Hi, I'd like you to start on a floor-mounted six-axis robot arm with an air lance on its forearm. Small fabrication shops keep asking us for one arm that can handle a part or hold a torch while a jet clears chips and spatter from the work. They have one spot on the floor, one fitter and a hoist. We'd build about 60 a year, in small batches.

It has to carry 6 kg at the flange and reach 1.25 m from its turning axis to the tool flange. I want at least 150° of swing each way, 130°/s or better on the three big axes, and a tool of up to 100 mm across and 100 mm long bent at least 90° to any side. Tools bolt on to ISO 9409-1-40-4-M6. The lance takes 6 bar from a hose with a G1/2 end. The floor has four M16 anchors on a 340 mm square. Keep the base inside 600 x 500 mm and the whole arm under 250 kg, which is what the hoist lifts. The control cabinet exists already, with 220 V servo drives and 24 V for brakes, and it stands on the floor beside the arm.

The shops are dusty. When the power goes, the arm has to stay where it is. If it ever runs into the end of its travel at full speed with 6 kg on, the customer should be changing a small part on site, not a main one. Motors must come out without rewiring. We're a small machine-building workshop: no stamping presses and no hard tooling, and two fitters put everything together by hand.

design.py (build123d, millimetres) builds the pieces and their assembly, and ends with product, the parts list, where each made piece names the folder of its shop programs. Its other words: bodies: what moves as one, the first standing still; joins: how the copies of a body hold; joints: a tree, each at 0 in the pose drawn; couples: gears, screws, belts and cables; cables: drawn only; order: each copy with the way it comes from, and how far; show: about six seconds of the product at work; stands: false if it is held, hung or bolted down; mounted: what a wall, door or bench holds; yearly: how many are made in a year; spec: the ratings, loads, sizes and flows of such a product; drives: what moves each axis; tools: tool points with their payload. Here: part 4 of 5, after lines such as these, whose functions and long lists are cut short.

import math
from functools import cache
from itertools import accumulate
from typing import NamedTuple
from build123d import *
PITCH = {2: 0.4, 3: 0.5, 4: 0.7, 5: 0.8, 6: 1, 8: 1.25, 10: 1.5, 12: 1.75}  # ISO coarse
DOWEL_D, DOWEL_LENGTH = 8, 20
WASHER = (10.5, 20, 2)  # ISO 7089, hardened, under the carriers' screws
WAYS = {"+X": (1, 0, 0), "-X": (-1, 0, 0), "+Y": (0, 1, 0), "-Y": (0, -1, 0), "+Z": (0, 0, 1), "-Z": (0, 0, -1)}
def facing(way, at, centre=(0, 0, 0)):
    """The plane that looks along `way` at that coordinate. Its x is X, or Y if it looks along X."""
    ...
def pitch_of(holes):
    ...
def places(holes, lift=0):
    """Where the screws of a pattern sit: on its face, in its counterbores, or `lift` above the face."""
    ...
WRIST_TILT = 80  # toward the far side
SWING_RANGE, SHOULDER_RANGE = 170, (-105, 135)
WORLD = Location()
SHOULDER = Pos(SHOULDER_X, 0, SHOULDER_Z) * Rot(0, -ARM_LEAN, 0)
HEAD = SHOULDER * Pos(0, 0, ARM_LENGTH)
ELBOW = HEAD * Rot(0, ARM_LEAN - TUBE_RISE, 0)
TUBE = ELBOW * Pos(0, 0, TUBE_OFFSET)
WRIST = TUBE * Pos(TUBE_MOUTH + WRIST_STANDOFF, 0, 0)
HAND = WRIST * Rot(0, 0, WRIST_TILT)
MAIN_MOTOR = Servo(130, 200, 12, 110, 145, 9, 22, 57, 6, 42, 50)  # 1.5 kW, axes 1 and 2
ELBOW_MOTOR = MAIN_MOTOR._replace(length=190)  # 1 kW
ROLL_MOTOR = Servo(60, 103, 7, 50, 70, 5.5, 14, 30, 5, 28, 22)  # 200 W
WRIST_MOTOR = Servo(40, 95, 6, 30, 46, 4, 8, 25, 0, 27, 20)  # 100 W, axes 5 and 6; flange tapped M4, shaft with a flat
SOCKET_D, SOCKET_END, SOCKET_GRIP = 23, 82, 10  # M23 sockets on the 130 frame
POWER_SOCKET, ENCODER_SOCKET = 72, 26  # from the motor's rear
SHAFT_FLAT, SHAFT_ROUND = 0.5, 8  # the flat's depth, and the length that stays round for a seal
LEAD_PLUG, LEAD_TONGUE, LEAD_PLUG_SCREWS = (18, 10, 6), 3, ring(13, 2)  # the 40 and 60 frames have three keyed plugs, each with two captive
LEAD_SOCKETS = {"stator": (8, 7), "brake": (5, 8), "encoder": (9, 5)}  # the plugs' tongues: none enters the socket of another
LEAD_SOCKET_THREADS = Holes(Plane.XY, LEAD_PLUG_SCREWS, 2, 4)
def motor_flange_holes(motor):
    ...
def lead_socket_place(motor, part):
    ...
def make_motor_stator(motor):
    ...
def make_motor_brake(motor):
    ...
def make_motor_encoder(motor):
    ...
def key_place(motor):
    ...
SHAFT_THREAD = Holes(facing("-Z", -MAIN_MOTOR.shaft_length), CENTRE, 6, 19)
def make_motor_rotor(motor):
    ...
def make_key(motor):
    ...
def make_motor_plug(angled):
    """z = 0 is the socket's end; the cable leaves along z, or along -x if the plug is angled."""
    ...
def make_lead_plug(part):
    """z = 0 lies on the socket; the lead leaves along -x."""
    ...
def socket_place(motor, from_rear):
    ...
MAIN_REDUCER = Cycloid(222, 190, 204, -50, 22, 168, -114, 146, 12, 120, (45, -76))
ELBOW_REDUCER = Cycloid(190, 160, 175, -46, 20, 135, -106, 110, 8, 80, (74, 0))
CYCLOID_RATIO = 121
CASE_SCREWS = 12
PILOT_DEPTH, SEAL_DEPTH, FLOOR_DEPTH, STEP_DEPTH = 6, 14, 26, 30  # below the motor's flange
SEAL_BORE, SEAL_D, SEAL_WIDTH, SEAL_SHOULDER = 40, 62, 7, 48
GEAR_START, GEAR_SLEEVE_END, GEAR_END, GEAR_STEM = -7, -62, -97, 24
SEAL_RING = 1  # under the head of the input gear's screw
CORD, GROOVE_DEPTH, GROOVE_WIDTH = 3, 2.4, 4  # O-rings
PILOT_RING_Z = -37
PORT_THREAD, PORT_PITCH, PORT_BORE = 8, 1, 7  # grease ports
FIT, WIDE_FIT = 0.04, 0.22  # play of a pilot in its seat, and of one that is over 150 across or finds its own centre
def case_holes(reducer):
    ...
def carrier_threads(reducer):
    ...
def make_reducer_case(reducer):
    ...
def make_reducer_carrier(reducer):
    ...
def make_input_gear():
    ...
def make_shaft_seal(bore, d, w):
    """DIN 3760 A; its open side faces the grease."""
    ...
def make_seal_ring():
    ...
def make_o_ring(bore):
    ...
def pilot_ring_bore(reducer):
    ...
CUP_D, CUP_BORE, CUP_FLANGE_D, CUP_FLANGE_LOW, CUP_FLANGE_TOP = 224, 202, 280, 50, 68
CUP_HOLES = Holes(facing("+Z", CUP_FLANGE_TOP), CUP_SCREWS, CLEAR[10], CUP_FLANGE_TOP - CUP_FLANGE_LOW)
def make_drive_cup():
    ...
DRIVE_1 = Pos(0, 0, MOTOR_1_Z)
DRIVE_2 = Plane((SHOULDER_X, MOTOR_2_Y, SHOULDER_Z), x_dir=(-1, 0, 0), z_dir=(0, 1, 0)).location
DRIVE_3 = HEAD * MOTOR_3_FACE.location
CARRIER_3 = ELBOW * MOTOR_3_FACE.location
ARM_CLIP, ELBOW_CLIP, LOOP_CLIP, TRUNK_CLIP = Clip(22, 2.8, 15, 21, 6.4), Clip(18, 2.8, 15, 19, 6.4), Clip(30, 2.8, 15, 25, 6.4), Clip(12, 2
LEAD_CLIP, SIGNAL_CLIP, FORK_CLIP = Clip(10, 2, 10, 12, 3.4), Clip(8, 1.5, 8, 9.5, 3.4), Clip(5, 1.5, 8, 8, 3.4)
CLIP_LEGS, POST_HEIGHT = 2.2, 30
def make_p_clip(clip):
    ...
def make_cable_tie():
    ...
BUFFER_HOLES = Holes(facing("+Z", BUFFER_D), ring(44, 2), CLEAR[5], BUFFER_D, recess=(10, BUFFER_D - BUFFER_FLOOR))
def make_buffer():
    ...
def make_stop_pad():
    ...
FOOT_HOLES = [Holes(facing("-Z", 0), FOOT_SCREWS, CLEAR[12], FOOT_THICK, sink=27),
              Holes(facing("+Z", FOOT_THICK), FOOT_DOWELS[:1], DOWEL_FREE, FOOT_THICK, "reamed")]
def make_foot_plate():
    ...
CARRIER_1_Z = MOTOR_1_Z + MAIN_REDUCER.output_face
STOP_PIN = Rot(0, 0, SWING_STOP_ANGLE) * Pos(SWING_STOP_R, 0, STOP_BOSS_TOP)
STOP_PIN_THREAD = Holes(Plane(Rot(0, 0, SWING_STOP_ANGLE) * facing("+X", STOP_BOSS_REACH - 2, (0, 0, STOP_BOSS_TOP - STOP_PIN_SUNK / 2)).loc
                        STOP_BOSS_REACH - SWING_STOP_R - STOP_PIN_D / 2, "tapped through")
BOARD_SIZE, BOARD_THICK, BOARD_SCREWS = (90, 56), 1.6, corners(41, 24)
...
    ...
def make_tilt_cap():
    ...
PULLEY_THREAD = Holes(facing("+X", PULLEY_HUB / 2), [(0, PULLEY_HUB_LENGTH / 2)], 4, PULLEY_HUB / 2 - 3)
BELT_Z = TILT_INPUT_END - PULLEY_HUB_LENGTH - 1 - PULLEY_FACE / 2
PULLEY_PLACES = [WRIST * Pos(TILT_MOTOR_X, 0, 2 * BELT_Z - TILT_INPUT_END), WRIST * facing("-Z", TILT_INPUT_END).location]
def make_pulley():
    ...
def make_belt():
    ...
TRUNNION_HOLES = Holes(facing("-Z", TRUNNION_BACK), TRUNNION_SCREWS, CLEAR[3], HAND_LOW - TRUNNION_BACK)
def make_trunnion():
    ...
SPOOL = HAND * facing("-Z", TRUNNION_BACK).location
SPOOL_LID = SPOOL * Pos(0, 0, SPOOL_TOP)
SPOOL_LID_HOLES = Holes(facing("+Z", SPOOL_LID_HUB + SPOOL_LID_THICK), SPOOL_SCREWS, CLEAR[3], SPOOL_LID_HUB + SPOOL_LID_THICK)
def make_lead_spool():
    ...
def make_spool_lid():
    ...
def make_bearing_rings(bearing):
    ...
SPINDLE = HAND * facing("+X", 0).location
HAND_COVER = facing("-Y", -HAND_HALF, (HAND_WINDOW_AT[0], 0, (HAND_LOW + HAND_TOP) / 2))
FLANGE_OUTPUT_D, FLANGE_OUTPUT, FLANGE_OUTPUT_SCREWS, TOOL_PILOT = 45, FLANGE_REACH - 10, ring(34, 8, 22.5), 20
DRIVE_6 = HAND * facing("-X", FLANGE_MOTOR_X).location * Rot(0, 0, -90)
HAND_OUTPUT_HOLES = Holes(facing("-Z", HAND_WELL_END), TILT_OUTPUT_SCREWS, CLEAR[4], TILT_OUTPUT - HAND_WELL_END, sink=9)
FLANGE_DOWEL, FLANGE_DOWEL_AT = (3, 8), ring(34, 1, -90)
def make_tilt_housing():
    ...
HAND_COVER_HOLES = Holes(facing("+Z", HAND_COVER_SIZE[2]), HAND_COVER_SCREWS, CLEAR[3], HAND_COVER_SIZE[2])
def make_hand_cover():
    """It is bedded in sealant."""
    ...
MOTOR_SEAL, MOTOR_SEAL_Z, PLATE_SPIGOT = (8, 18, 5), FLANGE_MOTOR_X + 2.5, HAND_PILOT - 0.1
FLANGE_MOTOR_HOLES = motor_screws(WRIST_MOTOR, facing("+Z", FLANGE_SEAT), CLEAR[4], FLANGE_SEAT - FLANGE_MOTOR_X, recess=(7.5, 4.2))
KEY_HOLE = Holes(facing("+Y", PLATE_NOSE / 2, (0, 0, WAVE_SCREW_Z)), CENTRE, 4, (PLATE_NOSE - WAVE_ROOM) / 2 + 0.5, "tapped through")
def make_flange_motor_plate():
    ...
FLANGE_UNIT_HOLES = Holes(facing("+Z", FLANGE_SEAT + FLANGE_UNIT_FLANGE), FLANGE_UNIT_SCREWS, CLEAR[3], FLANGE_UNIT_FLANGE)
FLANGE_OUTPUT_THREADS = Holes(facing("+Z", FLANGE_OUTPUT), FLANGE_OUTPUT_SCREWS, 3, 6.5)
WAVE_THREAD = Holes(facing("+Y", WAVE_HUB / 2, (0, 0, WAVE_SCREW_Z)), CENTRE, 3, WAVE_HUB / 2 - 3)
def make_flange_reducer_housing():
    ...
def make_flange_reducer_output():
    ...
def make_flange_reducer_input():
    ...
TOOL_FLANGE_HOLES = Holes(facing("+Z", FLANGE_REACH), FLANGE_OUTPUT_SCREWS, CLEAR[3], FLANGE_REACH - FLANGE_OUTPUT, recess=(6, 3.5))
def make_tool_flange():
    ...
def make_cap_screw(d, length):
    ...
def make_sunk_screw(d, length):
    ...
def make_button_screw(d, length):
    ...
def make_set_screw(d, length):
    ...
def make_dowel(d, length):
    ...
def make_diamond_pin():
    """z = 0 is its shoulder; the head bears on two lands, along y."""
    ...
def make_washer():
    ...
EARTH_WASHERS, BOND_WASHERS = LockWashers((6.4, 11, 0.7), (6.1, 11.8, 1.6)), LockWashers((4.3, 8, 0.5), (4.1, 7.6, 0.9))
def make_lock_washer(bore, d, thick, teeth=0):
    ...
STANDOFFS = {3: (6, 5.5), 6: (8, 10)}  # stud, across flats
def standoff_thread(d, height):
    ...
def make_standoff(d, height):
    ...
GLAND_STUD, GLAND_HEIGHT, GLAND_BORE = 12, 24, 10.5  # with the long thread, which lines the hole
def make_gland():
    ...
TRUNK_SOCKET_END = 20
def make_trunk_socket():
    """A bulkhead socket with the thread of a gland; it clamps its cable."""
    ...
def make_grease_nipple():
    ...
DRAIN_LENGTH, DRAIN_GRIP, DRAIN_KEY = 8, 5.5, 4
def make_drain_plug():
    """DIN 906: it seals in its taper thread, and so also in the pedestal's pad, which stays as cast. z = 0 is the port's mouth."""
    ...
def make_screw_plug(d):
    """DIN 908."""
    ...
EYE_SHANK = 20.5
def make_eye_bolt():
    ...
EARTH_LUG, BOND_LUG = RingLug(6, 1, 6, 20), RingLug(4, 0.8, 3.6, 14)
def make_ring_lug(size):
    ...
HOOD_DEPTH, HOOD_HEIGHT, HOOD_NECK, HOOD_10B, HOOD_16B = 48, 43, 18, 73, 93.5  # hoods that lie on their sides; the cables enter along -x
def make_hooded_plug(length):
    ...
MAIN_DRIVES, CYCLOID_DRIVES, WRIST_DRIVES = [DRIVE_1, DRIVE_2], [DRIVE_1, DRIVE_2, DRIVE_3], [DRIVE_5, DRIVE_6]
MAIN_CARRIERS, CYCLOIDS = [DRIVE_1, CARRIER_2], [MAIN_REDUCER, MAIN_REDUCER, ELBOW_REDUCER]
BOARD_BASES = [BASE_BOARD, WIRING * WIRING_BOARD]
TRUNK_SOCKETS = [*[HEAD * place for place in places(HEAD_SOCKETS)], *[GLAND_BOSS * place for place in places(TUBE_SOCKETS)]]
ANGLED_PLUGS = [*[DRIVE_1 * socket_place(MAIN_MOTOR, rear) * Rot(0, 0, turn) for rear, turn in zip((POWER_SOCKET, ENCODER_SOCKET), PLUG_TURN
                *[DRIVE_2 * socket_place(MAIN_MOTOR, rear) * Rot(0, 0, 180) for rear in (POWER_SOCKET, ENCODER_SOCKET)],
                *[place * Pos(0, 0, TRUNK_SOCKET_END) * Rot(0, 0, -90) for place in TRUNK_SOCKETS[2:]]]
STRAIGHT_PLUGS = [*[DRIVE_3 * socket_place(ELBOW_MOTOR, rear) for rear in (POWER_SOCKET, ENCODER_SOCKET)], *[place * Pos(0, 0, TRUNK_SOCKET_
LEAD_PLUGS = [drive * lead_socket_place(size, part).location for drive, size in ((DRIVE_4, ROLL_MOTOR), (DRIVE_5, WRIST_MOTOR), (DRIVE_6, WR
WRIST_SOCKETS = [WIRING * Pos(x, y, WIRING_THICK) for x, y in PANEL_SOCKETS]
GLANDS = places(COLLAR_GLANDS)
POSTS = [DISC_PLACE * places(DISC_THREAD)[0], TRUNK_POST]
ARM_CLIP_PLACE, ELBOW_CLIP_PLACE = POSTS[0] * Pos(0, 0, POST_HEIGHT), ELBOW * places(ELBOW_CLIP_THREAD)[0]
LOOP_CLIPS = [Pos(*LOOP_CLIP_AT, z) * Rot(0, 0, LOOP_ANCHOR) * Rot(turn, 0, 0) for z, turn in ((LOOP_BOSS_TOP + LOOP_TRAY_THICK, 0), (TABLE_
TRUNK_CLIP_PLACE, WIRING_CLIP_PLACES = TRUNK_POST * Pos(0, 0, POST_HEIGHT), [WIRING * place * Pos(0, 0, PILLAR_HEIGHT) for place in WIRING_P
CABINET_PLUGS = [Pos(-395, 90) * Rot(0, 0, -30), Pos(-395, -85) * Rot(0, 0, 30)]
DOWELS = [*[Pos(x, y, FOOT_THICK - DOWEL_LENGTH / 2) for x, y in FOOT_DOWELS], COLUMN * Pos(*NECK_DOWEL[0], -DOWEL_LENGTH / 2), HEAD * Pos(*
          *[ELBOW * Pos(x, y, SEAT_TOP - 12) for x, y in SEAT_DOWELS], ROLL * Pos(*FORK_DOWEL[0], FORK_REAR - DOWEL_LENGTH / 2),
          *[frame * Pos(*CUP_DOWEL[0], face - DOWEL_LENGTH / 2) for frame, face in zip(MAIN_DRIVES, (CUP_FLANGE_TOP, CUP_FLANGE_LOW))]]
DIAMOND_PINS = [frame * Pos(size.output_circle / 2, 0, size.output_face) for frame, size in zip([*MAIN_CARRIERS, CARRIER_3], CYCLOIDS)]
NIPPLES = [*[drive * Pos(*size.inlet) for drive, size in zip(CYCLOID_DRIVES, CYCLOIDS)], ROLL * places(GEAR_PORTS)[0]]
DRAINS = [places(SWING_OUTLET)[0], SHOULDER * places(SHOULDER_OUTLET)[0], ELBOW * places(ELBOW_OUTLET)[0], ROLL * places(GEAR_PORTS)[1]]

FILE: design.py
HUBS = [(WORLD, PEDESTAL_HUB_HOLES), (SHOULDER, DRUM_HUB_HOLES), (ELBOW, HOUSING_HUB_HOLES)]
BONDS = [EARTH_TABS[-1] * places(TAB_BOND)[0] * Rot(0, 0, -90), WIRING * WIRING_BOND]
EARTH_STACK, BOND_STACK = ([0, *accumulate((washers.toothed[2], lug.thick, washers.spring[2]))] for washers, lug in ((EARTH_WASHERS, EARTH_LUG), (BOND_WASHERS, BOND_LUG)))
EARTH_LUG_PLACE, BOND_LUGS = EARTH * Pos(0, 0, EARTH_STACK[1]), [place * Pos(0, 0, BOND_STACK[1]) for place in BONDS]
ARM_RUN = [(-183, -42, 350), (-175, -90, 361), (-145, -165, 335), (-87, -212, 320), (-17, -222, 318), (56, -217, 335), (118, -197, 392), (153, -178, 499), (163, -168, 585)]  # the arm's cables
CABLE_TIES = [Plane(ARM_RUN[k], z_dir=sum((leg / leg.length ** 2 for leg in (Vector(ARM_RUN[n + 1]) - Vector(ARM_RUN[n]) for n in (k - 1, k))), Vector())).location for k in (5, 7)]
COVERS = [WRIST * facing("+Z", FORK_FLAT).location, WRIST * facing("-Z", -FORK_FLAT).location]


def screws(frames, holes, lift=0):
    return [frame * place for frame in frames for place in places(holes, lift)]


if __name__ == "__main__":
    foot_plate, pedestal, turntable, drive_cup, stop_block = make_foot_plate(), make_pedestal(), make_turntable(), make_drive_cup(), make_stop_block()
    shoulder_drum, face_disc, column, elbow_head, stop_pad = make_shoulder_drum(), make_face_disc(), make_column(), make_elbow_head(), make_stop_pad()
    elbow_housing, tube, tube_cap, saddle, lance_lug = make_elbow_housing(), make_tube(), make_tube_cap(), make_saddle(), make_lance_lug()
    loop_tray, window_lid, buffer, swing_dog, cover_lug = make_loop_tray(), make_window_lid(), make_buffer(), make_swing_dog(), make_cover_lug()
    gland_boss, earth_tab, seal_collar = make_gland_boss(), make_earth_tab(), make_seal_collar()
    lance_pipe, nozzle, hose_union, hose_end = make_lance_pipe(), make_nozzle(), make_hose_union(), make_hose_end()
    wrist_casing, roll_motor_plate, cable_guide, wiring_plate = make_wrist_casing(), make_roll_motor_plate(), make_cable_guide(), make_wiring_plate()
    roll_gear, roll_pinion, roll_flange, wrist_fork, wrist_cover = make_roll_gear(), make_roll_pinion(), make_roll_flange(), make_wrist_fork(), make_wrist_cover()
    trunnion, tilt_housing, flange_motor_plate, tool_flange = make_trunnion(), make_tilt_housing(), make_flange_motor_plate(), make_tool_flange()
    stop_pin, stop_sleeve, tilt_shaft, tilt_cap = make_stop_pin(), make_stop_sleeve(), make_tilt_shaft(), make_tilt_cap()
    lead_spool, spool_lid, hand_cover = make_lead_spool(), make_spool_lid(), make_hand_cover()
    encoder_board, pulley, belt, tilt_key = make_encoder_board(), make_pulley(), make_belt(), make_tilt_key()
    motor_parts = make_motor_stator, make_motor_brake, make_motor_encoder, make_motor_rotor
    main_stator, main_brake, main_encoder, main_rotor = (make(MAIN_MOTOR) for make in motor_parts)
    elbow_stator, elbow_brake, elbow_encoder, elbow_rotor = (make(ELBOW_MOTOR) for make in motor_parts)
    roll_stator, roll_brake, roll_encoder, roll_rotor = (make(ROLL_MOTOR) for make in motor_parts)
    wrist_stator, wrist_brake, wrist_encoder, wrist_rotor = (make(WRIST_MOTOR) for make in motor_parts)
    main_key, roll_key, angled_plug, straight_plug = make_key(MAIN_MOTOR), make_key(ROLL_MOTOR), make_motor_plug(True), make_motor_plug(False)
    main_case, main_carrier, main_gear = make_reducer_case(MAIN_REDUCER), make_reducer_carrier(MAIN_REDUCER), make_input_gear()
    elbow_case, elbow_carrier, elbow_gear = make_reducer_case(ELBOW_REDUCER), make_reducer_carrier(ELBOW_REDUCER), make_input_gear()
    main_pilot_ring, elbow_pilot_ring = make_o_ring(pilot_ring_bore(MAIN_REDUCER)), make_o_ring(pilot_ring_bore(ELBOW_REDUCER))
    main_face_ring, elbow_face_ring = make_o_ring(MAIN_REDUCER.face_ring), make_o_ring(ELBOW_REDUCER.face_ring)
    roll_housing, roll_output, roll_input = make_roll_reducer_housing(), make_roll_reducer_output(), make_roll_reducer_input()
    tilt_unit_housing, tilt_output, tilt_input = make_tilt_reducer_housing(), make_tilt_reducer_output(), make_tilt_reducer_input()
    flange_housing, flange_output, flange_input = make_flange_reducer_housing(), make_flange_reducer_output(), make_flange_reducer_input()
    (tilt_inner, tilt_outer), (shaft_inner, shaft_outer), (pulley_inner, pulley_outer) = (make_bearing_rings(size) for size in (TILT_BEARING, SHAFT_BEARING, PULLEY_BEARING))
    shaft_seal, mouth_seal, guide_seal, motor_seal = (make_shaft_seal(*size) for size in ((SEAL_BORE, SEAL_D, SEAL_WIDTH), MOUTH_SEAL, GUIDE_SEAL, MOTOR_SEAL))
    cap_ring, seal_ring, grease_nipple, drain_plug, bulkhead_plug = make_o_ring(CAP_RING_BORE), make_seal_ring(), make_grease_nipple(), make_drain_plug(), make_screw_plug(BULKHEAD_PLUGS.d)
    dowel, diamond_pin, flange_dowel, washer, eye_bolt = make_dowel(DOWEL_D, DOWEL_LENGTH), make_diamond_pin(), make_dowel(*FLANGE_DOWEL), make_washer(), make_eye_bolt()
    gland, cable_tie, trunk_socket, signal_socket = make_gland(), make_cable_tie(), make_trunk_socket(), make_trunk_socket()
    angled_trunk_plug, straight_trunk_plug, angled_signal_plug, straight_signal_plug = (make_motor_plug(angled) for angled in (True, False, True, False))
    lead_plug, brake_lead_plug, signal_lead_plug = (make_lead_plug(part) for part in LEAD_SOCKETS)
    grommet, plate_grommet = make_grommet(GROMMET_BORE, GROMMET_HOLE, GROMMET_PANEL), make_grommet(LEAD_CLIP.d, WIRING_GROMMET_HOLE, WIRING_THICK)
    panel_socket, panel_nut, wrist_plug = make_panel_socket(), make_panel_nut(), make_wrist_plug()
    earth_toothed, bond_toothed = (make_lock_washer(*washers.toothed, teeth=12) for washers in (EARTH_WASHERS, BOND_WASHERS))
    earth_spring, bond_spring = (make_lock_washer(*washers.spring) for washers in (EARTH_WASHERS, BOND_WASHERS))
    cabinet_plug, signal_plug, earth_lug, bond_lug = make_hooded_plug(HOOD_16B), make_hooded_plug(HOOD_10B), make_ring_lug(EARTH_LUG), make_ring_lug(BOND_LUG)
    arm_clip, elbow_clip, loop_clip, trunk_clip, lead_clip, signal_clip, fork_clip = (make_p_clip(clip) for clip in (ARM_CLIP, ELBOW_CLIP, LOOP_CLIP, TRUNK_CLIP, LEAD_CLIP, SIGNAL_CLIP, FORK_CLIP))
    cable_post, board_standoff, lead_pillar = make_standoff(6, POST_HEIGHT), make_standoff(3, BOARD_LIFT), make_standoff(3, PILLAR_HEIGHT)

    assembly = Compound(children=[
        WORLD * foot_plate,  # Foot plate-1
        WORLD * pedestal,  # Pedestal-1
        LOOP_TRAY * loop_tray,  # Loop tray-1
        BOX_FACE.location * window_lid,  # Window lid-1
        WORLD * turntable,  # Turntable-1
        SWING_DOG * swing_dog,  # Swing dog-1
        STOP_PIN * stop_pin,  # Stop pin-1
        STOP_PIN * stop_sleeve,  # Stop sleeve-1
        *[place * buffer for place in SHOULDER_BUFFERS],  # Buffer
        COVER_LUG_PLACE * cover_lug,  # Cover lug-1
        *[drive * drive_cup for drive in MAIN_DRIVES],  # Drive cup
        STOP_BLOCK_PLACE * stop_block,  # Stop block-1
        SHOULDER * shoulder_drum,  # Shoulder drum-1
        DISC_PLACE * face_disc,  # Face disc-1
        COLUMN * column,  # Column-1
        HEAD * elbow_head,  # Elbow head-1
        *[HEAD * pad_face(side).location * stop_pad for side in (-1, 1)],  # Stop pad
        ELBOW * elbow_housing,  # Elbow housing-1
        TUBE * tube,  # Tube-1
        CAP * tube_cap,  # Tube cap-1
        GLAND_BOSS * gland_boss,  # Gland boss-1
        *[place * earth_tab for place in EARTH_TABS],  # Earth tab
        TUBE * saddle,  # Saddle-1
        *[TUBE * Pos(x, 0, 0) * lance_lug for x in LUG_MIDDLES],  # Lance lug
        LANCE * lance_pipe,  # Lance pipe-1
        LANCE * nozzle,  # Nozzle-1
        LANCE * hose_union,  # Hose union-1
        LANCE * hose_end,  # Hose end-1
        ROLL * wrist_casing,  # Wrist casing-1
        ROLL * roll_motor_plate,  # Roll motor plate-1
        ROLL * cable_guide,  # Cable guide-1
        WIRING * wiring_plate,  # Wiring plate-1
        GEAR_PLACE * roll_gear,  # Roll gear-1
        DRIVE_4 * roll_pinion,  # Roll pinion-1
        ROLL * roll_flange,  # Roll flange-1
        WRIST * wrist_fork,  # Wrist fork-1
        ROLL * seal_collar,  # Seal collar-1
        *[place * wrist_cover for place in COVERS],  # Wrist cover
        WRIST * tilt_shaft,  # Tilt shaft-1
        WRIST * tilt_cap,  # Tilt cap-1
        HAND * trunnion,  # Trunnion-1
        SPOOL * lead_spool,  # Lead spool-1
        SPOOL_LID * spool_lid,  # Spool lid-1
        HAND * tilt_housing,  # Tilt housing-1
        HAND * HAND_COVER.location * hand_cover,  # Hand cover-1
        SPINDLE * flange_motor_plate,  # Flange motor plate-1
        SPINDLE * tool_flange,  # Tool flange-1
        *[base * Pos(0, 0, BOARD_LIFT) * encoder_board for base in BOARD_BASES],  # Encoder board
        # motors
        *[drive * main_stator for drive in MAIN_DRIVES],  # Main motor stator
        *[drive * main_brake for drive in MAIN_DRIVES],  # Main motor brake
        *[drive * main_encoder for drive in MAIN_DRIVES],  # Main motor encoder
        *[drive * main_rotor for drive in MAIN_DRIVES],  # Main motor rotor
        DRIVE_3 * elbow_stator,  # Elbow motor stator-1
        DRIVE_3 * elbow_brake,  # Elbow motor brake-1
        DRIVE_3 * elbow_encoder,  # Elbow motor encoder-1
        DRIVE_3 * elbow_rotor,  # Elbow motor rotor-1
        DRIVE_4 * roll_stator,  # Roll motor stator-1
        DRIVE_4 * roll_brake,  # Roll motor brake-1
        DRIVE_4 * roll_encoder,  # Roll motor encoder-1
        DRIVE_4 * roll_rotor,  # Roll motor rotor-1
        *[drive * wrist_stator for drive in WRIST_DRIVES],  # Wrist motor stator
        *[drive * wrist_brake for drive in WRIST_DRIVES],  # Wrist motor brake
        *[drive * wrist_encoder for drive in WRIST_DRIVES],  # Wrist motor encoder
        *[drive * wrist_rotor for drive in WRIST_DRIVES],  # Wrist motor rotor
        *[drive * key_place(MAIN_MOTOR) * main_key for drive in CYCLOID_DRIVES],  # Motor key
        DRIVE_4 * key_place(ROLL_MOTOR) * roll_key,  # Pinion key-1
        WRIST * TILT_KEY_PLACE * tilt_key,  # Tilt key-1
        # gearing, bearings and seals
        *[drive * main_case for drive in MAIN_DRIVES],  # Main reducer case
        *[frame * main_carrier for frame in MAIN_CARRIERS],  # Main reducer carrier
        *[drive * main_gear for drive in MAIN_DRIVES],  # Main reducer input gear
        DRIVE_3 * elbow_case,  # Elbow reducer case-1
        CARRIER_3 * elbow_carrier,  # Elbow reducer carrier-1
        DRIVE_3 * elbow_gear,  # Elbow reducer input gear-1
        *[drive * Pos(0, 0, -SEAL_DEPTH) * shaft_seal for drive in CYCLOID_DRIVES],  # Shaft seal
        *[drive * Pos(0, 0, PILOT_RING_Z) * main_pilot_ring for drive in MAIN_DRIVES],  # Main pilot O-ring
        DRIVE_3 * Pos(0, 0, PILOT_RING_Z) * elbow_pilot_ring,  # Elbow pilot O-ring-1
        *[frame * Pos(0, 0, MAIN_REDUCER.output_face + GROOVE_DEPTH / 2) * main_face_ring for frame in MAIN_CARRIERS],  # Main face O-ring
        CARRIER_3 * Pos(0, 0, ELBOW_REDUCER.output_face + GROOVE_DEPTH / 2) * elbow_face_ring,  # Elbow face O-ring-1
        ROLL * Pos(0, 0, MOUTH - MOUTH_SEAL_DEPTH) * mouth_seal,  # Mouth seal-1
        ROLL * Pos(0, 0, GUIDE_SEAL_FLOOR - GUIDE_SEAL[2]) * guide_seal,  # Guide seal-1
        SPINDLE * facing("-Z", MOTOR_SEAL_Z + MOTOR_SEAL[2]).location * motor_seal,  # Motor seal-1
        CAP * Pos(0, 0, CAP_RING_Z) * cap_ring,  # Cap O-ring-1
        *[place * grease_nipple for place in NIPPLES],  # Grease nipple
        *[place * drain_plug for place in DRAINS],  # Drain plug
        *[place * bulkhead_plug for place in screws([ROLL], BULKHEAD_PLUGS)],  # Bulkhead plug
        *[drive * facing("-Z", GEAR_END).location * seal_ring for drive in CYCLOID_DRIVES],  # Sealing ring
        ROLL_UNIT * roll_housing,  # Roll reducer housing-1
        ROLL_UNIT * roll_output,  # Roll reducer output-1
        ROLL_UNIT * roll_input,  # Roll reducer wave generator-1
        WRIST * tilt_unit_housing,  # Tilt reducer housing-1
        HAND * tilt_output,  # Tilt reducer output-1
        WRIST * tilt_input,  # Tilt reducer wave generator-1
        SPINDLE * flange_housing,  # Flange reducer housing-1
        SPINDLE * flange_output,  # Flange reducer output-1
        SPINDLE * flange_input,  # Flange reducer wave generator-1
        *[place * pulley for place in PULLEY_PLACES],  # Pulley
        WRIST * Pos(TILT_MOTOR_X / 2, 0, BELT_Z) * belt,  # Belt-1
        WRIST * Pos(0, 0, TRUNNION_SEAT) * tilt_inner,  # Tilt bearing inner ring-1
        WRIST * Pos(0, 0, TRUNNION_SEAT) * tilt_outer,  # Tilt bearing outer ring-1
        WRIST * Pos(0, 0, TILT_OUTPUT) * shaft_inner,  # Shaft bearing inner ring-1
        WRIST * Pos(0, 0, TILT_OUTPUT) * shaft_outer,  # Shaft bearing outer ring-1
        WRIST * Pos(0, 0, TILT_COLLAR_TOP) * pulley_inner,  # Pulley bearing inner ring-1
        WRIST * Pos(0, 0, TILT_COLLAR_TOP) * pulley_outer,  # Pulley bearing outer ring-1
        # fittings
        *[place * angled_plug for place in ANGLED_PLUGS[:4:2]],  # Angled motor plug
        STRAIGHT_PLUGS[0] * straight_plug,  # Straight motor plug-1
        *[place * angled_signal_plug for place in ANGLED_PLUGS[1::2]],  # Angled signal plug
        *[place * straight_signal_plug for place in STRAIGHT_PLUGS[1::2]],  # Straight signal plug
        ANGLED_PLUGS[4] * angled_trunk_plug,  # Angled trunk plug-1
        STRAIGHT_PLUGS[2] * straight_trunk_plug,  # Straight trunk plug-1
        *[place * trunk_socket for place in TRUNK_SOCKETS[::2]],  # Trunk socket
        *[place * signal_socket for place in TRUNK_SOCKETS[1::2]],  # Signal socket
        *[place * lead_plug for place in LEAD_PLUGS[::3]],  # Lead plug
        *[place * brake_lead_plug for place in LEAD_PLUGS[1::3]],  # Brake lead plug
        *[place * signal_lead_plug for place in LEAD_PLUGS[2::3]],  # Signal lead plug
        *[place * panel_socket for place in WRIST_SOCKETS],  # Panel socket
        *[place * Pos(0, 0, -WIRING_THICK - PANEL_NUT) * panel_nut for place in WRIST_SOCKETS],  # Panel nut
        *[place * Pos(0, 0, PANEL_SOCKET_END) * wrist_plug for place in WRIST_SOCKETS],  # Wrist plug
        CABINET_PLUGS[0] * cabinet_plug,  # Cabinet plug-1
        CABINET_PLUGS[1] * signal_plug,  # Signal plug-1
        *[place * gland for place in GLANDS],  # Cable gland
        ARM_CLIP_PLACE * arm_clip,  # Cable clip-1
        ELBOW_CLIP_PLACE * elbow_clip,  # Elbow clip-1
        *[place * loop_clip for place in LOOP_CLIPS],  # Loop clip
        TRUNK_CLIP_PLACE * trunk_clip,  # Trunk clip-1
        *[place * lead_clip for place in WIRING_CLIP_PLACES[:2]],  # Lead clip
        WIRING_CLIP_PLACES[2] * signal_clip,  # Signal clip-1
        WRIST * FORK_CLIP_PLACE * fork_clip,  # Fork clip-1
        *[place * cable_tie for place in CABLE_TIES],  # Cable tie
        *[place * cable_post for place in POSTS],  # Cable post
        *[WIRING * place * lead_pillar for place in WIRING_PILLARS],  # Lead pillar
        ROLL * Pos(0, 0, GROMMET_FACE) * grommet,  # Grommet-1
        *[WIRING * Pos(x, y, WIRING_THICK) * plate_grommet for x, y in WIRING_GROMMETS],  # Plate grommet
        *[place * board_standoff for place in [*[base * Pos(x, y) for base in BOARD_BASES for x, y in BOARD_SCREWS], WRIST * FORK_PILLAR]],  # Board standoff
        EARTH_LUG_PLACE * earth_lug,  # Earth lug-1
        *[place * bond_lug for place in BOND_LUGS],  # Bond lug
        places(EYE_THREAD)[0] * eye_bolt,  # Eye bolt-1

        # fasteners; the earth and bond screws are locked by the washers that are captive on them, all others by threadlocker
        *[place * make_sunk_screw(10, 25) for place in screws([SWING_DOG], SWING_DOG_HOLES)],  # Swing stop screw
        places(STOP_PIN_THREAD, 12 - STOP_PIN_THREAD.depth + 2 - FIT / 2)[0] * make_set_screw(8, 12),  # Stop pin screw-1
        *[place * make_cap_screw(5, 16) for place in screws(SHOULDER_BUFFERS, BUFFER_HOLES)],  # Buffer screw
        *[place * dowel for place in DOWELS],  # Dowel
        *[place * diamond_pin for place in DIAMOND_PINS],  # Diamond pin
        SPINDLE * Pos(*FLANGE_DOWEL_AT[0], FLANGE_OUTPUT - FLANGE_DOWEL[1] / 2) * flange_dowel,  # Flange dowel-1
        *[place * washer for frame, holes in HUBS for place in screws([frame], holes)],  # Carrier washer
        *[place * make_sunk_screw(12, 40) for place in places(FOOT_HOLES[0])],  # Foot screw
        *[place * make_cap_screw(10, 35) for place in screws([DRIVE_1], CUP_HOLES._replace(plane=facing("-Z", CUP_FLANGE_LOW))) + screws([DRIVE_2], CUP_HOLES)],  # Cup screw
        *[place * make_cap_screw(10, 40) for frame, holes in HUBS[:2] for place in screws([frame], holes, WASHER[2])],  # Carrier screw
        *[place * make_cap_screw(10, 30) for place in screws([ELBOW], HOUSING_HUB_HOLES, WASHER[2])],  # Elbow carrier screw
        *[place * make_cap_screw(8, 35) for place in screws(MAIN_DRIVES, case_holes(MAIN_REDUCER)) + screws([DRIVE_3], case_holes(ELBOW_REDUCER))],  # Case screw
        *[place * make_cap_screw(8, 25) for place in screws(CYCLOID_DRIVES, motor_flange_holes(MAIN_MOTOR))],  # Motor screw
        *[drive * facing("-Z", GEAR_END - SEAL_RING).location * make_cap_screw(6, 55) for drive in CYCLOID_DRIVES],  # Input gear screw
        *[place * make_cap_screw(10, 40) for place in screws([STOP_BLOCK_PLACE], STOP_BLOCK_HOLES)],  # Stop block screw
        *[place * make_button_screw(6, 16) for place in screws([DISC_PLACE], DISC_HOLES)],  # Disc screw
        *[place * Pos(0, 0, CLIP_LEGS) * make_button_screw(6, 12) for place in (ARM_CLIP_PLACE, ELBOW_CLIP_PLACE, LOOP_CLIPS[1], TRUNK_CLIP_PLACE)],  # Clip screw
        *[place * make_button_screw(6, 16) for place in (LOOP_CLIPS[0] * Pos(0, 0, CLIP_LEGS), *screws([LOOP_TRAY], LOOP_TRAY_HOLES)[1:])],  # Loop tray screw
        *[place * Pos(0, 0, CLIP_LEGS) * make_button_screw(3, 6) for place in (*WIRING_CLIP_PLACES, WRIST * FORK_CLIP_PLACE)],  # Lead clip screw
        screws([COVER_LUG_PLACE], COVER_LUG_HOLE)[0] * make_sunk_screw(5, 25),  # Cover lug screw-1
        *[place * make_cap_screw(5, 10) for place in screws([BOX_FACE.location], WINDOW_LID_HOLES)],  # Window lid screw
        *[place * make_cap_screw(8, 35) for place in screws([COLUMN], COLUMN_FLANGE_HOLES)],  # Column screw
        *[place * make_cap_screw(10, 65) for place in screws([COLUMN], COLUMN_SHELF_HOLES)],  # Head screw
        *[place * make_sunk_screw(10, 45) for place in screws([ELBOW], SEAT_HOLES)],  # Saddle screw
        *[TUBE * Pos(x, 0, 0) * place * make_set_screw(8, 10) for x in LUG_MIDDLES for place in places(LUG_THREADS, PIPE_D / 2 + 10 - LUG_WIDTH / 2)],  # Lance set screw
        *[place * make_sunk_screw(5, 12) for holes in TUBE_SCREW_HOLES for place in screws([TUBE], holes)],  # Casing screw
        *[place * make_sunk_screw(5, 12) for holes in CAP_SCREW_HOLES for place in screws([TUBE], holes)],  # Tube cap screw
        *[place * make_cap_screw(5, 20) for place in screws([ROLL], PLATE_HOLES)],  # Plate screw
        *[place * make_cap_screw(5, 16) for place in screws([DRIVE_4], motor_flange_holes(ROLL_MOTOR))],  # Roll motor screw
        *[place * make_cap_screw(3, 16) for place in screws([ROLL_UNIT], ROLL_UNIT_HOLES)],  # Roll reducer screw
        *[place * make_cap_screw(3, 14) for place in screws([GEAR_PLACE], GEAR_HOLES)],  # Roll gear screw
        *[place * make_cap_screw(4, 12) for place in screws([ROLL], ROLL_FLANGE_HOLES)],  # Roll flange screw
        *[place * make_cap_screw(6, 30) for place in screws([ROLL], FORK_BOLT_HOLES)],  # Fork screw
        *[place * make_cap_screw(4, 10) for place in screws([WRIST], TILT_MOTOR_SLOTS)],  # Tilt motor screw
        *[place * make_cap_screw(3, 16) for place in screws([WRIST], TILT_CAP_HOLES)],  # Tilt reducer screw
        *[place * make_sunk_screw(4, 10) for place in screws([HAND], HAND_OUTPUT_HOLES)],  # Tilt output screw
        *[place * make_cap_screw(3, 20) for place in screws([HAND], TRUNNION_HOLES)],  # Trunnion screw
        *[place * make_cap_screw(3, 20) for place in screws([SPOOL_LID], SPOOL_LID_HOLES)],  # Spool screw
        *[place * make_button_screw(3, 6) for place in screws([HAND * HAND_COVER.location], HAND_COVER_HOLES)],  # Hand cover screw
        *[place * make_button_screw(3, 8) for place in screws(COVERS, COVER_HOLES)],  # Cover screw
        *[place * make_cap_screw(4, 20) for place in screws([SPINDLE], FLANGE_MOTOR_HOLES)],  # Flange motor screw
        *[place * make_cap_screw(3, 16) for place in screws([SPINDLE], FLANGE_UNIT_HOLES)],  # Flange reducer screw
        *[place * make_cap_screw(3, 12) for place in screws([SPINDLE], TOOL_FLANGE_HOLES)],  # Tool flange screw
        *[place * make_set_screw(4, 4) for place in screws([DRIVE_4], PINION_THREAD) + screws(PULLEY_PLACES, PULLEY_THREAD, -SHAFT_FLAT)],  # Hub set screw
        *[place * make_set_screw(3, 4) for place in screws([SPINDLE], WAVE_THREAD, 1 - SHAFT_FLAT)],  # Wave generator set screw
        screws([SPINDLE], KEY_HOLE, -0.5)[0] * make_set_screw(4, 6),  # Key hole plug-1
        *[place * make_cap_screw(4, 10) for place in screws([WIRING], WIRING_HOLES)],  # Wiring plate screw
        *[place * make_button_screw(3, 6) for place in screws([base * Pos(0, 0, BOARD_LIFT) for base in BOARD_BASES], BOARD_HOLES)],  # Board screw
        EARTH * earth_toothed,  # Earth toothed washer-1
        EARTH * Pos(0, 0, EARTH_STACK[2]) * earth_spring,  # Earth spring washer-1
        EARTH * Pos(0, 0, EARTH_STACK[3]) * make_cap_screw(6, 16),  # Earth screw-1
        *[place * bond_toothed for place in BONDS],  # Bond toothed washer
        *[place * Pos(0, 0, BOND_STACK[2]) * bond_spring for place in BONDS],  # Bond spring washer
        *[place * Pos(0, 0, BOND_STACK[3]) * make_cap_screw(4, 10) for place in BONDS],  # Bond screw
    ])


# ---------------------------------------------------------------- the product

def at(frame, *point):
    return [round(value, 3) for value in (frame * Pos(*point)).position]


def along(frame, way):
    return [round(value, 6) for value in (frame * Pos(*WAYS[way])).position - frame.position]


def copies(name, last, first=1):
    return [f"{name}-{k}" for k in range(first, last + 1)]


def nth(name, count, n):
    """The n-th lot of `count` copies."""
    return copies(name, count * n, count * (n - 1) + 1)


def each(n, *names):
    return [f"{name}-{n}" for name in names]


def thread(d, pitch, start, end, male=False):
    return {"male": male, "d": d, "pitch": pitch, "from": list(start), "to": list(end)}


def stud(d, pitch, length):
    return thread(d, pitch, (0, 0, 0), (0, 0, -length), True)


def pipe_thread(start, end, male=False):
    return thread(G_HALF, G_HALF_PITCH, (0, 0, start), (0, 0, end), male)


def tapped(*patterns):
    return [thread(holes.d, pitch_of(holes), at(place, 0, 0, 0), at(place, 0, 0, -holes.depth)) for holes in patterns for place in places(holes)]


def standoff_threads(d, height):
    return [stud(d, PITCH[d], STANDOFFS[d][0]), *tapped(standoff_thread(d, height))]


def made(name, material, finish, **more):
    return {name: {"folder": name.lower().replace(" ", "_"), "material": material, "finish": finish, **more}}


def bought(name, material, finish, grams, **more):
    return {"bought": name, "material": material, "finish": finish, "grams": grams, **more}


def socket_thread(size, from_rear):
    place = socket_place(size, from_rear)
    return [thread(SOCKET_D, 1, at(place, 0, 0, 0), at(place, 0, 0, -SOCKET_GRIP), True)]


def servo(name, size, rating, grams):
    sold = f"AC servo motor {rating}, 220 V, with 24 V brake, thermistor and 17-bit multi-turn encoder"
    shares = {"stator": 0.53, "brake": 0.19, "encoder": 0.06, "rotor": 0.22}
    if size.frame == MAIN_MOTOR.frame:
        threads = {"brake": socket_thread(size, POWER_SOCKET), "encoder": socket_thread(size, ENCODER_SOCKET), "rotor": tapped(SHAFT_THREAD)}
    else:
        threads = {part: tapped(LEAD_SOCKET_THREADS._replace(plane=lead_socket_place(size, part))) for part in LEAD_SOCKETS}
        threads["stator"] += tapped(motor_flange_holes(size)) if size == WRIST_MOTOR else []
    return {f"{name} {part}": bought(sold, "steel", "bright steel" if part == "rotor" else "black paint", round(share * grams), threads=threads.get(part, []))
            for part, share in shares.items()}


def reducer(name, sold, parts):
    return {f"{name} {part}": bought(sold, "alloy steel", "bright steel", grams, threads=tapped(*threads)) for part, (grams, *threads) in parts.items()}


def motor(name, n):
    return each(n, f"{name} stator", f"{name} brake", f"{name} encoder")


COUPLING_RING = thread(SOCKET_D, 1, (0, 0, 0), (0, 0, -SOCKET_GRIP))
M23_INSERTS = {"motor": "8 poles, 630 V 28 A", "trunk": "17 poles, 250 V 7 A", "signal": "12 poles, coded 20 degrees, 160 V 7 A"}  # none mates with another
SMALL_PLUGS = {"Lead plug": "3 poles and earth", "Brake lead plug": "2 poles", "Signal lead plug": "7 poles"}
RED, WHITE, YELLOW = "#7d221d paint", "#e6e6df paint", "#c9a23a rubber"
# All castings are A356-T6 (ASTM B26, yield 165 MPa or more), which the stops and the screws' seats need: the foundry solution treats, quenches and ages them before the first cut.
CAST, BAR, STEEL, GEAR_STEEL, URETHANE = "aluminium A356", "aluminium 6061-T6", "mild steel S235", "alloy steel 42CrMo4", "TPU"
SCREWS = {"Foot screw": "ISO10642 M12x40", "Cup screw": "ISO4762 M10x35", "Carrier screw": "ISO4762 M10x40", "Elbow carrier screw": "ISO4762 M10x30", "Case screw": "ISO4762 M8x35",
          "Motor screw": "ISO4762 M8x25", "Input gear screw": "ISO4762 M6x55", "Stop block screw": "ISO4762 M10x40", "Disc screw": "ISO7380 M6x16", "Clip screw": "ISO7380 M6x12",
          "Column screw": "ISO4762 M8x35", "Head screw": "ISO4762 M10x65", "Saddle screw": "ISO10642 M10x45", "Lance set screw": "ISO4026 M8x10", "Casing screw": "ISO10642 M5x12",
          "Plate screw": "ISO4762 M5x20", "Roll motor screw": "ISO4762 M5x16", "Roll reducer screw": "ISO4762 M3x16", "Roll gear screw": "ISO4762 M3x14",
          "Roll flange screw": "ISO4762 M4x12", "Fork screw": "ISO4762 M6x30", "Tilt motor screw": "ISO4762 M4x10", "Tilt reducer screw": "ISO4762 M3x16",
          "Tilt output screw": "ISO10642 M4x10", "Trunnion screw": "ISO4762 M3x20", "Cover screw": "ISO7380 M3x8", "Flange motor screw": "ISO4762 M4x20",
          "Flange reducer screw": "ISO4762 M3x16", "Tool flange screw": "ISO4762 M3x12", "Hub set screw": "ISO4026 M4x4", "Wave generator set screw": "ISO4026 M3x4",
          "Wiring plate screw": "ISO4762 M4x10", "Key hole plug": "ISO4026 M4x6", "Board screw": "ISO7380 M3x6", "Earth screw": "ISO4762 M6x16",
          "Swing stop screw": "ISO10642 M10x25", "Lead clip screw": "ISO7380 M3x6", "Loop tray screw": "ISO7380 M6x16", "Cover lug screw": "ISO10642 M5x25",
          "Tube cap screw": "ISO10642 M5x12", "Bond screw": "ISO4762 M4x10", "Stop pin screw": "ISO4026 M8x12", "Buffer screw": "ISO4762 M5x16",
          "Spool screw": "ISO4762 M3x20", "Hand cover screw": "ISO7380 M3x6", "Window lid screw": "ISO4762 M5x10"}
PIECES = {
    **made("Foot plate", STEEL, RED), **made("Pedestal", CAST, WHITE), **made("Turntable", CAST, RED), **made("Drive cup", CAST, RED), **made("Stop block", BAR, "aluminium"),
    **made("Shoulder drum", CAST, RED), **made("Face disc", "aluminium 5052-H32", RED), **made("Column", CAST, RED), **made("Elbow head", CAST, RED),
    **made("Stop pad", URETHANE, YELLOW), **made("Elbow housing", CAST, RED),
    **made("Tube", STEEL, WHITE), **made("Tube cap", BAR, WHITE), **made("Saddle", STEEL, WHITE), **made("Lance lug", STEEL, WHITE),
    **made("Lance pipe", STEEL, "blackened steel", threads=[pipe_thread(end, end + way * G_HALF_LENGTH, True) for end, way in ((PIPE_REAR, 1), (PIPE_FRONT, -1))]),
    **made("Nozzle", "brass C360", "brass", threads=[pipe_thread(NOZZLE_REAR, NOZZLE_THREAD_END)]),
    **made("Wrist casing", CAST, WHITE), **made("Roll motor plate", BAR, "aluminium"), **made("Cable guide", "acetal (POM)", "white plastic"),
    **made("Wiring plate", "steel DC01", "zinc steel"), **made("Roll gear", GEAR_STEEL, "bright steel"), **made("Roll pinion", GEAR_STEEL, "bright steel"),
    **made("Roll flange", BAR, "aluminium"), **made("Wrist fork", BAR, WHITE), **made("Wrist cover", "PA12", "white plastic"), **made("Trunnion", "steel C45", "blackened steel"),
    **made("Tilt housing", BAR, WHITE), **made("Flange motor plate", BAR, "aluminium"), **made("Tool flange", "steel C45", "blackened steel"), **made("Encoder board", "FR4", "green"),
    **made("Loop tray", "aluminium 5052-H32", "aluminium"), **made("Window lid", "aluminium 5052-H32", WHITE), **made("Swing dog", "steel C45", "blackened steel"), **made("Buffer", STEEL, "blackened steel"), **made("Cover lug", BAR, "aluminium"),
    **made("Gland boss", STEEL, WHITE), **made("Earth tab", STEEL, WHITE), **made("Seal collar", "stainless steel 304", "stainless steel"),
    **made("Stop pin", STEEL, "zinc steel"), **made("Stop sleeve", URETHANE, YELLOW), **made("Tilt shaft", "steel C45", "bright steel"), **made("Tilt cap", BAR, "aluminium"),
    **made("Lead spool", "PA12", "white plastic"), **made("Spool lid", "PA12", "white plastic"), **made("Hand cover", "PA12", "white plastic"),
    **servo("Main motor", MAIN_MOTOR, "1.5 kW, 130 frame, 7.2 N m, 2000 rpm rated and 3000 at most", 8400),
    **servo("Elbow motor", ELBOW_MOTOR, "1 kW, 130 frame, 4.8 N m, 2000 rpm rated and 3000 at most", 7500),
    **servo("Roll motor", ROLL_MOTOR, "200 W, 60 frame with oil seal, 0.64 N m, 3000 rpm rated and 5000 at most", 1300),
    **servo("Wrist motor", WRIST_MOTOR, "100 W, 40 frame, 0.32 N m, 3000 rpm rated and 6000 at most", 650),
    **reducer("Main reducer", "cycloidal reducer, size 80, 121 to 1, 784 N m, with angular-contact main bearings and output seal",
              {"case": (4300,), "carrier": (8300, carrier_threads(MAIN_REDUCER)), "input gear": (490,)}),
    **reducer("Elbow reducer", "cycloidal reducer, size 40, 121 to 1, 412 N m, with angular-contact main bearings and output seal",
              {"case": (3200,), "carrier": (5600, carrier_threads(ELBOW_REDUCER)), "input gear": (490,)}),
    **reducer("Roll reducer", "strain wave reducer with hollow shaft and crossed roller bearing, size 20, 50 to 1, 25 N m",
              {"housing": (938,), "output": (276, ROLL_OUTPUT_THREADS), "wave generator": (120, ROLL_INPUT_THREADS)}),
    **reducer("Tilt reducer", "strain wave reducer, flat, 18.5 long, with crossed roller bearing and bare wave generator, size 17, 100 to 1, 16 N m",
              {"housing": (290,), "output": (95, TILT_OUTPUT_THREADS), "wave generator": (29,)}),
    **reducer("Flange reducer", "strain wave reducer with crossed roller bearing, 32 long, size 14, 80 to 1, 7.8 N m",
              {"housing": (330,), "output": (160, FLANGE_OUTPUT_THREADS), "wave generator": (45, WAVE_THREAD)}),
    "Motor key": bought("motor's shaft key, DIN 6885 form A, 6 x 6 x 32", "steel C45", "bright steel", 8.7),
    "Pinion key": bought("motor's shaft key, DIN 6885 form A, 5 x 5 x 20", "steel C45", "bright steel", 3.7),
    "Tilt key": bought("parallel key, DIN 6885 form A, 2 x 2 x 6", "steel C45", "bright steel", 0.18),
    "Motor seal": bought("rotary shaft seal 8 x 18 x 5, type A, nbr", "rubber NBR", "black rubber", 1.5),
    "Shaft seal": bought("rotary shaft seal 40 x 62 x 7, type A, nbr", "rubber NBR", "black rubber", 20),
    "Mouth seal": bought("rotary shaft seal 130 x 145 x 7, type A, nbr", "rubber NBR", "black rubber", 35),
    "Guide seal": bought("rotary shaft seal 19 x 30 x 5, type A, nbr", "rubber NBR", "black rubber", 4),
    "Cap O-ring": {"bought": f"ORING {CAP_RING_BORE}x{CORD}"},
    "Main pilot O-ring": {"bought": f"ORING {pilot_ring_bore(MAIN_REDUCER)}x{CORD}"}, "Elbow pilot O-ring": {"bought": f"ORING {pilot_ring_bore(ELBOW_REDUCER)}x{CORD}"},
    "Main face O-ring": {"bought": f"ORING {MAIN_REDUCER.face_ring}x{CORD}"}, "Elbow face O-ring": {"bought": f"ORING {ELBOW_REDUCER.face_ring}x{CORD}"},
    "Sealing ring": bought("flat sealing ring DIN 7603 6 x 10 x 1, copper, for M6", "copper", "copper", 0.43),
    "Grease nipple": bought("cone grease nipple M8x1", "steel", "zinc steel", 4.4, threads=[stud(8, 1, 5.5)]),
    "Drain plug": bought("taper screw plug DIN906 M8x1, with thread sealant", "steel", "zinc steel", 2.6, threads=[stud(PORT_THREAD, PORT_PITCH, DRAIN_GRIP)]),
    "Bulkhead plug": bought("screw plug DIN908 M12x1.5, with sealing ring", "steel", "zinc steel", 13.4, threads=[stud(12, 1.5, 12)]),
    "Pulley": bought("timing pulley HTD 3M, 20 teeth, 9 mm belt, bore 8", "aluminium 6061", "aluminium", 8.6, threads=tapped(PULLEY_THREAD)),
    "Belt": bought("timing belt round-tooth 3 mm, 9 wide, endless, 300 long, 100 teeth", "rubber", "black rubber", 6.4, flexible=True),
    **{f"Tilt bearing {part} ring": bought("thin deep-groove ball bearing 6810-2RS, 50 x 65 x 7", "bearing steel 100Cr6", "bright steel", grams) for part, grams in (("inner", 18), ("outer", 34))},
    **{f"{name} bearing {part} ring": {"bought": f"BEARING {size}"} for name, size in (("Shaft", 688), ("Pulley", 698)) for part in ("inner", "outer")},
    **{f"{form} {use} plug": bought(f"keyed circular plug M23, {form.lower()}, with coupling ring, {insert}", "aluminium", "black paint", grams, threads=[COUPLING_RING])
       for use, insert in M23_INSERTS.items() for form, grams in (("Angled", 60), ("Straight", 45))},
    **{f"{use.capitalize()} socket": bought(f"keyed circular bulkhead socket M23, with M20 x 1.5 fixing thread and cable clamp, {M23_INSERTS[use]}", "brass", "nickel-plated", 65,
                                            threads=[stud(GLAND_THREAD, GLAND_PITCH, GLAND_STUD), thread(SOCKET_D, 1, (0, 0, TRUNK_SOCKET_END), (0, 0, TRUNK_SOCKET_END - SOCKET_GRIP), True)])
       for use in ("trunk", "signal")},
    "Panel socket": bought("keyed circular panel socket M12, 5 poles and earth, 630 V 8 A, with M16 x 1.5 fixing thread", "brass", "nickel-plated", 22,
                           threads=[stud(PANEL_THREAD, PANEL_PITCH, PANEL_STUD), thread(M12_D, 1, (0, 0, PANEL_SOCKET_END), (0, 0, PANEL_SOCKET_END - M12_GRIP - 1))]),
    "Panel nut": bought("lock nut M16 x 1.5 for a panel socket", "brass", "nickel-plated", 2.8, threads=[thread(PANEL_THREAD, PANEL_PITCH, (0, 0, 0), (0, 0, PANEL_NUT))]),
    "Wrist plug": bought("keyed circular plug M12, straight, with coupling ring, 5 poles and earth, 630 V 8 A", "aluminium", "black paint", 17, threads=[stud(M12_D, 1, M12_GRIP)]),
    **{name: bought(f"keyed flat plug of a small servo motor, with two captive M2 screws, {poles}, 250 V 3 A", "pa66", "black plastic", 2,
                    threads=[thread(LEAD_SOCKET_THREADS.d, pitch_of(LEAD_SOCKET_THREADS), (x, y, 0), (x, y, -LEAD_TONGUE), True) for x, y in LEAD_PLUG_SCREWS])
       for name, poles in SMALL_PLUGS.items()},
    "Cabinet plug": bought("keyed heavy-duty plug in hood 16B, 9 poles 400 V 40 A, 24 poles 250 V 10 A, leading earth contact for 6 mm2", "aluminium", "light grey paint", 380),
    "Signal plug": bought("keyed heavy-duty plug in hood 10B, 42 poles, 250 V 10 A", "aluminium", "light grey paint", 260),
    "Cable gland": bought("brass cable gland M20 x 1.5 with 12 mm of thread, cable 7 to 13 mm, IP68", "brass", "nickel-plated", 56, threads=[stud(GLAND_THREAD, GLAND_PITCH, GLAND_STUD)]),
    **{name: bought(f"cushioned cable clip for {clip.d} mm, fixed by one M6 screw", "zinc steel", "zinc steel", grams)
       for name, clip, grams in (("Cable clip", ARM_CLIP, 17), ("Elbow clip", ELBOW_CLIP, 15), ("Loop clip", LOOP_CLIP, 21), ("Trunk clip", TRUNK_CLIP, 11))},
    **{name: bought(f"nylon cable clip for {clip.d} mm, fixed by one M3 screw", "pa6", "black plastic", grams)
       for name, clip, grams in (("Lead clip", LEAD_CLIP, 1.2), ("Signal clip", SIGNAL_CLIP, 0.6), ("Fork clip", FORK_CLIP, 0.45))},
    "Cable tie": bought("nylon cable tie, 4.8 wide, drawn round a bundle of 23 and cut off", "pa66", "natural white nylon", 1.45),
    "Grommet": bought("slit rubber grommet for a 16 mm hole, 16 x 7, 1.5 mm panel", "rubber", "black rubber", 1.7, flexible=True),
    "Plate grommet": bought("slit rubber grommet for a 22 mm hole, 22 x 10, 3 mm panel", "rubber", "black rubber", 3.3, flexible=True),
    "Cable post": bought("hexagon pillar M6 x 30 with stud, zinc-plated steel", "steel", "zinc steel", 19, threads=standoff_threads(6, POST_HEIGHT)),
    "Board standoff": bought("hexagon board pillar M3 x 8 with stud, brass", "brass", "brass", 1.8, threads=standoff_threads(3, BOARD_LIFT)),
    "Lead pillar": bought("hexagon pillar M3 x 30 with stud, zinc-plated steel", "steel", "zinc steel", 6.2, threads=standoff_threads(3, PILLAR_HEIGHT)),
    "Earth toothed washer": bought("toothed lock washer DIN 6798 A for M6", "spring steel", "zinc steel", 0.32),
    "Bond toothed washer": bought("toothed lock washer DIN 6798 A for M4", "spring steel", "zinc steel", 0.13),
    "Earth spring washer": bought("spring washer DIN 127 B for M6, pressed flat", "spring steel", "zinc steel", 0.9),
    "Bond spring washer": bought("spring washer DIN 127 B for M4, pressed flat", "spring steel", "zinc steel", 0.21),
    "Bond lug": bought("ring terminal DIN 46234 for M4 and 1.5 mm2, tinned copper", "copper", "zinc steel", 0.8),
    "Earth lug": bought("ring terminal DIN 46234 for M6 and 6 mm2, tinned copper", "copper", "zinc steel", 2.5),
    "Eye bolt": bought("lifting eye bolt M12 to DIN 580, zinc-plated", "forged steel C15E", "zinc steel", 163, threads=[stud(12, 1.75, EYE_SHANK)]),
    "Hose union": bought("brass union G1/2, female to male", "brass", "brass", 290, threads=[pipe_thread(UNION_FRONT, PIPE_REAR), pipe_thread(UNION_REAR, UNION_REAR - 10, True)]),
    "Hose end": bought("swivel nut G1/2 and ferrule of a braided stainless hose", "stainless steel 304", "stainless steel", 130, threads=[pipe_thread(UNION_REAR, UNION_REAR - 10)]),
    "Diamond pin": bought("diamond locating pin DIN 6321 form C, hardened and ground: head 8 g6 x 10, shank 6 n6 x 9", "tool steel O1", "bright steel", 4.5),
    "Dowel": {"bought": f"ISO2338 {DOWEL_D}x{DOWEL_LENGTH}"}, "Flange dowel": {"bought": "ISO2338 {}x{}".format(*FLANGE_DOWEL)}, "Carrier washer": {"bought": "ISO7089 M10"},
    **{name: {"bought": size, "finish": "black steel"} for name, size in SCREWS.items()},
}


def cycloid_fittings(n):
    """What sits on the fixed side of each of the three main drives."""
    return [*each(n, "Shaft seal", "Grease nipple"), *nth("Motor screw", 4, n), *nth("Case screw", CASE_SCREWS, n)]


def main_drive(n):
    return [*each(n, "Drive cup", "Main reducer case", "Main pilot O-ring"), *motor("Main motor", n), *cycloid_fittings(n), *nth("Cup screw", 8, n), *each(n, "Angled motor plug", "Angled signal plug")]


def bond(n, name="Bond"):
    """An earth joint, from its seat up."""
    return each(n, f"{name} toothed washer", f"{name} lug", f"{name} spring washer", f"{name} screw")


BODIES = {
    "base": ["Foot plate-1", "Pedestal-1", "Main reducer carrier-1"],
    "turntable": ["Turntable-1", *main_drive(1), *main_drive(2), *each(1, "Stop block", "Eye bolt", "Swing dog", "Cover lug", "Cover lug screw"), *copies("Swing stop screw", 2),
                  *copies("Stop block screw", 2), *copies("Cable gland", 2), *copies("Buffer", 2), *copies("Buffer screw", 4), *copies("Dowel", 9, 8), *copies("Cable tie", 2), "Loop clip-2", "Clip screw-3"],
    "lower arm": [*each(1, "Shoulder drum", "Face disc", "Column", "Elbow head", "Cable post", "Cable clip", "Clip screw", "Elbow reducer case", "Elbow pilot O-ring"),
                  *each(2, "Main reducer carrier", "Main face O-ring", "Drain plug"), *nth("Carrier screw", 12, 2), *nth("Carrier washer", 12, 2), *copies("Disc screw", 6),
                  *copies("Column screw", 12), *copies("Head screw", 8), *copies("Dowel", 4, 3), "Diamond pin-2", *copies("Stop pad", 2), *motor("Elbow motor", 1), *cycloid_fittings(3),
                  *each(1, "Straight motor plug", "Straight trunk plug", "Trunk socket", "Signal socket"), *copies("Straight signal plug", 2)],

    "forearm": [*each(1, "Elbow housing", "Elbow reducer carrier", "Elbow face O-ring", "Elbow clip", "Tube", "Tube cap", "Cap O-ring", "Saddle", "Gland boss", "Lance pipe",
                      "Nozzle", "Hose union", "Hose end", "Wrist casing", "Mouth seal", "Roll motor plate", "Cable guide", "Wiring plate", "Signal clip",
                      "Roll reducer housing"), *each(2, "Clip screw", "Encoder board"), "Grease nipple-4", *copies("Drain plug", 4, 3), *copies("Earth tab", 4),
                *copies("Elbow carrier screw", 8), *copies("Carrier washer", 32, 25), *copies("Saddle screw", 4), *copies("Dowel", 6, 5), "Diamond pin-3", *copies("Lance lug", 2),
                *copies("Lance set screw", 4), *each(2, "Trunk socket", "Signal socket"), "Angled trunk plug-1", "Angled signal plug-3", *copies("Casing screw", 6), *copies("Tube cap screw", 3),
                *copies("Plate screw", 4), *copies("Bulkhead plug", 4), *motor("Roll motor", 1), *each(1, *SMALL_PLUGS), *copies("Roll motor screw", 4), *copies("Roll reducer screw", 12),
                *nth("Board standoff", 4, 2), *nth("Board screw", 4, 2), *copies("Lead clip", 2), *copies("Plate grommet", 2), *bond(1), *bond(2),
                *[name for n in (1, 2, 3) for name in each(n, "Wiring plate screw", "Lead pillar", "Lead clip screw", "Panel socket", "Panel nut", "Wrist plug")]],
    "fork": [*each(1, "Roll reducer output", "Roll flange", "Guide seal", "Grommet", "Wrist fork", "Seal collar", "Tilt reducer housing", "Tilt cap", "Tilt bearing outer ring",
                   "Pulley bearing outer ring", "Belt", "Fork clip"), "Board standoff-9", "Lead clip screw-4", "Dowel-7", *motor("Wrist motor", 1), *each(2, *SMALL_PLUGS),
             *copies("Roll flange screw", 8), *copies("Fork screw", 4), *copies("Tilt motor screw", 4), *copies("Tilt reducer screw", 8), *copies("Wrist cover", 2),
             *copies("Cover screw", 2 * len(COVER_SCREWS))],
    "hand": [*each(1, "Tilt housing", "Hand cover", "Tilt reducer output", "Shaft bearing outer ring", "Trunnion", "Tilt bearing inner ring", "Lead spool", "Spool lid", "Flange motor plate",
                   "Motor seal", "Key hole plug", "Flange reducer housing"), *motor("Wrist motor", 2), *each(3, *SMALL_PLUGS), *copies("Tilt output screw", 8), *copies("Trunnion screw", 4),
             *copies("Spool screw", 2), *copies("Hand cover screw", 4), *copies("Flange motor screw", 4), *copies("Flange reducer screw", 8)],
    "tool flange": [*each(1, "Tool flange", "Flange reducer output", "Flange dowel"), *copies("Tool flange screw", 8)],
    "swing rotor": each(1, "Main motor rotor", "Motor key", "Main reducer input gear", "Sealing ring", "Input gear screw"),
    "shoulder rotor": each(2, "Main motor rotor", "Motor key", "Main reducer input gear", "Sealing ring", "Input gear screw"),
    "elbow rotor": [*each(1, "Elbow motor rotor", "Elbow reducer input gear"), *each(3, "Motor key", "Sealing ring", "Input gear screw")],
    "roll rotor": each(1, "Roll motor rotor", "Pinion key", "Roll pinion", "Hub set screw"),
    "roll input": ["Roll reducer wave generator-1", "Roll gear-1", *copies("Roll gear screw", 6)],
    "tilt rotor": ["Wrist motor rotor-1", "Pulley-1", "Hub set screw-2"],
    "tilt input": [*each(1, "Tilt reducer wave generator", "Tilt shaft", "Tilt key", "Shaft bearing inner ring", "Pulley bearing inner ring"), "Pulley-2", "Hub set screw-3"],
    "flange rotor": ["Wrist motor rotor-2", "Flange reducer wave generator-1", "Wave generator set screw-1"],
}


def hinge(name, on, frame, way, moves=None, span=None):
    return {"name": name, "type": "hinge", "on": on, "moves": moves or name, "at": at(frame, 0, 0, 0), "axis": along(frame, way), **({"range": span} if span else {})}


# The bare flange has its whole range. A tool (6 kg, to 100 across and 100 long) tilts 100 degrees from straight, to any side, before it nears the tube,
# and there it still passes the nozzle by 8 mm. The controller holds such a tool to that.
JOINTS = [
    hinge("swing", "base", Pos(0, 0, CARRIER_1_Z), "+Z", "turntable", [-SWING_RANGE, SWING_RANGE]),
    hinge("shoulder", "turntable", SHOULDER, "+Y", "lower arm", list(SHOULDER_RANGE)),
    hinge("elbow", "lower arm", HEAD, "+Y", "forearm", [-80, 89]),
    hinge("roll", "forearm", ROLL_UNIT, "+Z", "fork", [-190, 190]),
    hinge("tilt", "fork", WRIST, "+Z", "hand", [-120 - WRIST_TILT, 120 - WRIST_TILT]),
    hinge("flange", "hand", SPINDLE * Pos(0, 0, FLANGE_OUTPUT), "+Z", "tool flange", [-360, 360]),
    hinge("swing rotor", "turntable", DRIVE_1, "+Z"), hinge("shoulder rotor", "turntable", DRIVE_2, "+Z"), hinge("elbow rotor", "lower arm", DRIVE_3, "-Z"),
    hinge("roll input", "forearm", ROLL_UNIT, "+Z"), hinge("roll rotor", "forearm", DRIVE_4, "-Z"),
    hinge("tilt input", "fork", WRIST * Pos(0, 0, TILT_SEAT), "+Z"), hinge("tilt rotor", "fork", DRIVE_5, "-Z"), hinge("flange rotor", "hand", DRIVE_6, "-Z"),
]


def unit(follows, drive, ratio, between):
    return {"follows": follows, "drive": drive, "ratio": ratio, "between": between, "unit": True}


COUPLES = [
    unit("swing rotor", "swing", -CYCLOID_RATIO, each(1, "Main reducer input gear", "Main reducer carrier")),
    unit("shoulder rotor", "shoulder", CYCLOID_RATIO, each(2, "Main reducer input gear", "Main reducer carrier")),
    unit("elbow rotor", "elbow", CYCLOID_RATIO, each(1, "Elbow reducer input gear", "Elbow reducer carrier")),
    unit("roll input", "roll", -50, each(1, "Roll reducer wave generator", "Roll reducer output")),
    {"follows": "roll rotor", "drive": "roll input", "ratio": -GEAR_TEETH / PINION_TEETH, "between": ["Roll pinion-1", "Roll gear-1"]},
    unit("tilt input", "tilt", -100, each(1, "Tilt reducer wave generator", "Tilt reducer output")),
    {"follows": "tilt rotor", "drive": "tilt input", "between": ["Pulley-1", "Pulley-2"], "belt": "Belt-1"},
    unit("flange rotor", "flange", -80, each(1, "Flange reducer wave generator", "Flange reducer output")),
]


def drive(joint, name, n, rated, peak, speed):
    return {"joint": joint, "by": each(n, f"{name} stator", f"{name} rotor"), "rated": rated, "peak": peak, "speed": speed, "brake": True}


DRIVES = [drive("swing", "Main motor", 1, 690, 1900, 148), drive("shoulder", "Main motor", 2, 690, 1900, 148), drive("elbow", "Elbow motor", 1, 410, 1020, 148),
          drive("roll", "Roll motor", 1, 25, 56, 360), drive("tilt", "Wrist motor", 1, 16, 37, 300), drive("flange", "Wrist motor", 2, 7.8, 23, 450)]


def put(names, frame=WORLD, way="+Z", travel=80):
    return {"put": [names] if isinstance(names, str) else names, "from": along(frame, way), "travel": travel}


def group(name, *steps):
    return {"group": name, "steps": list(steps)}
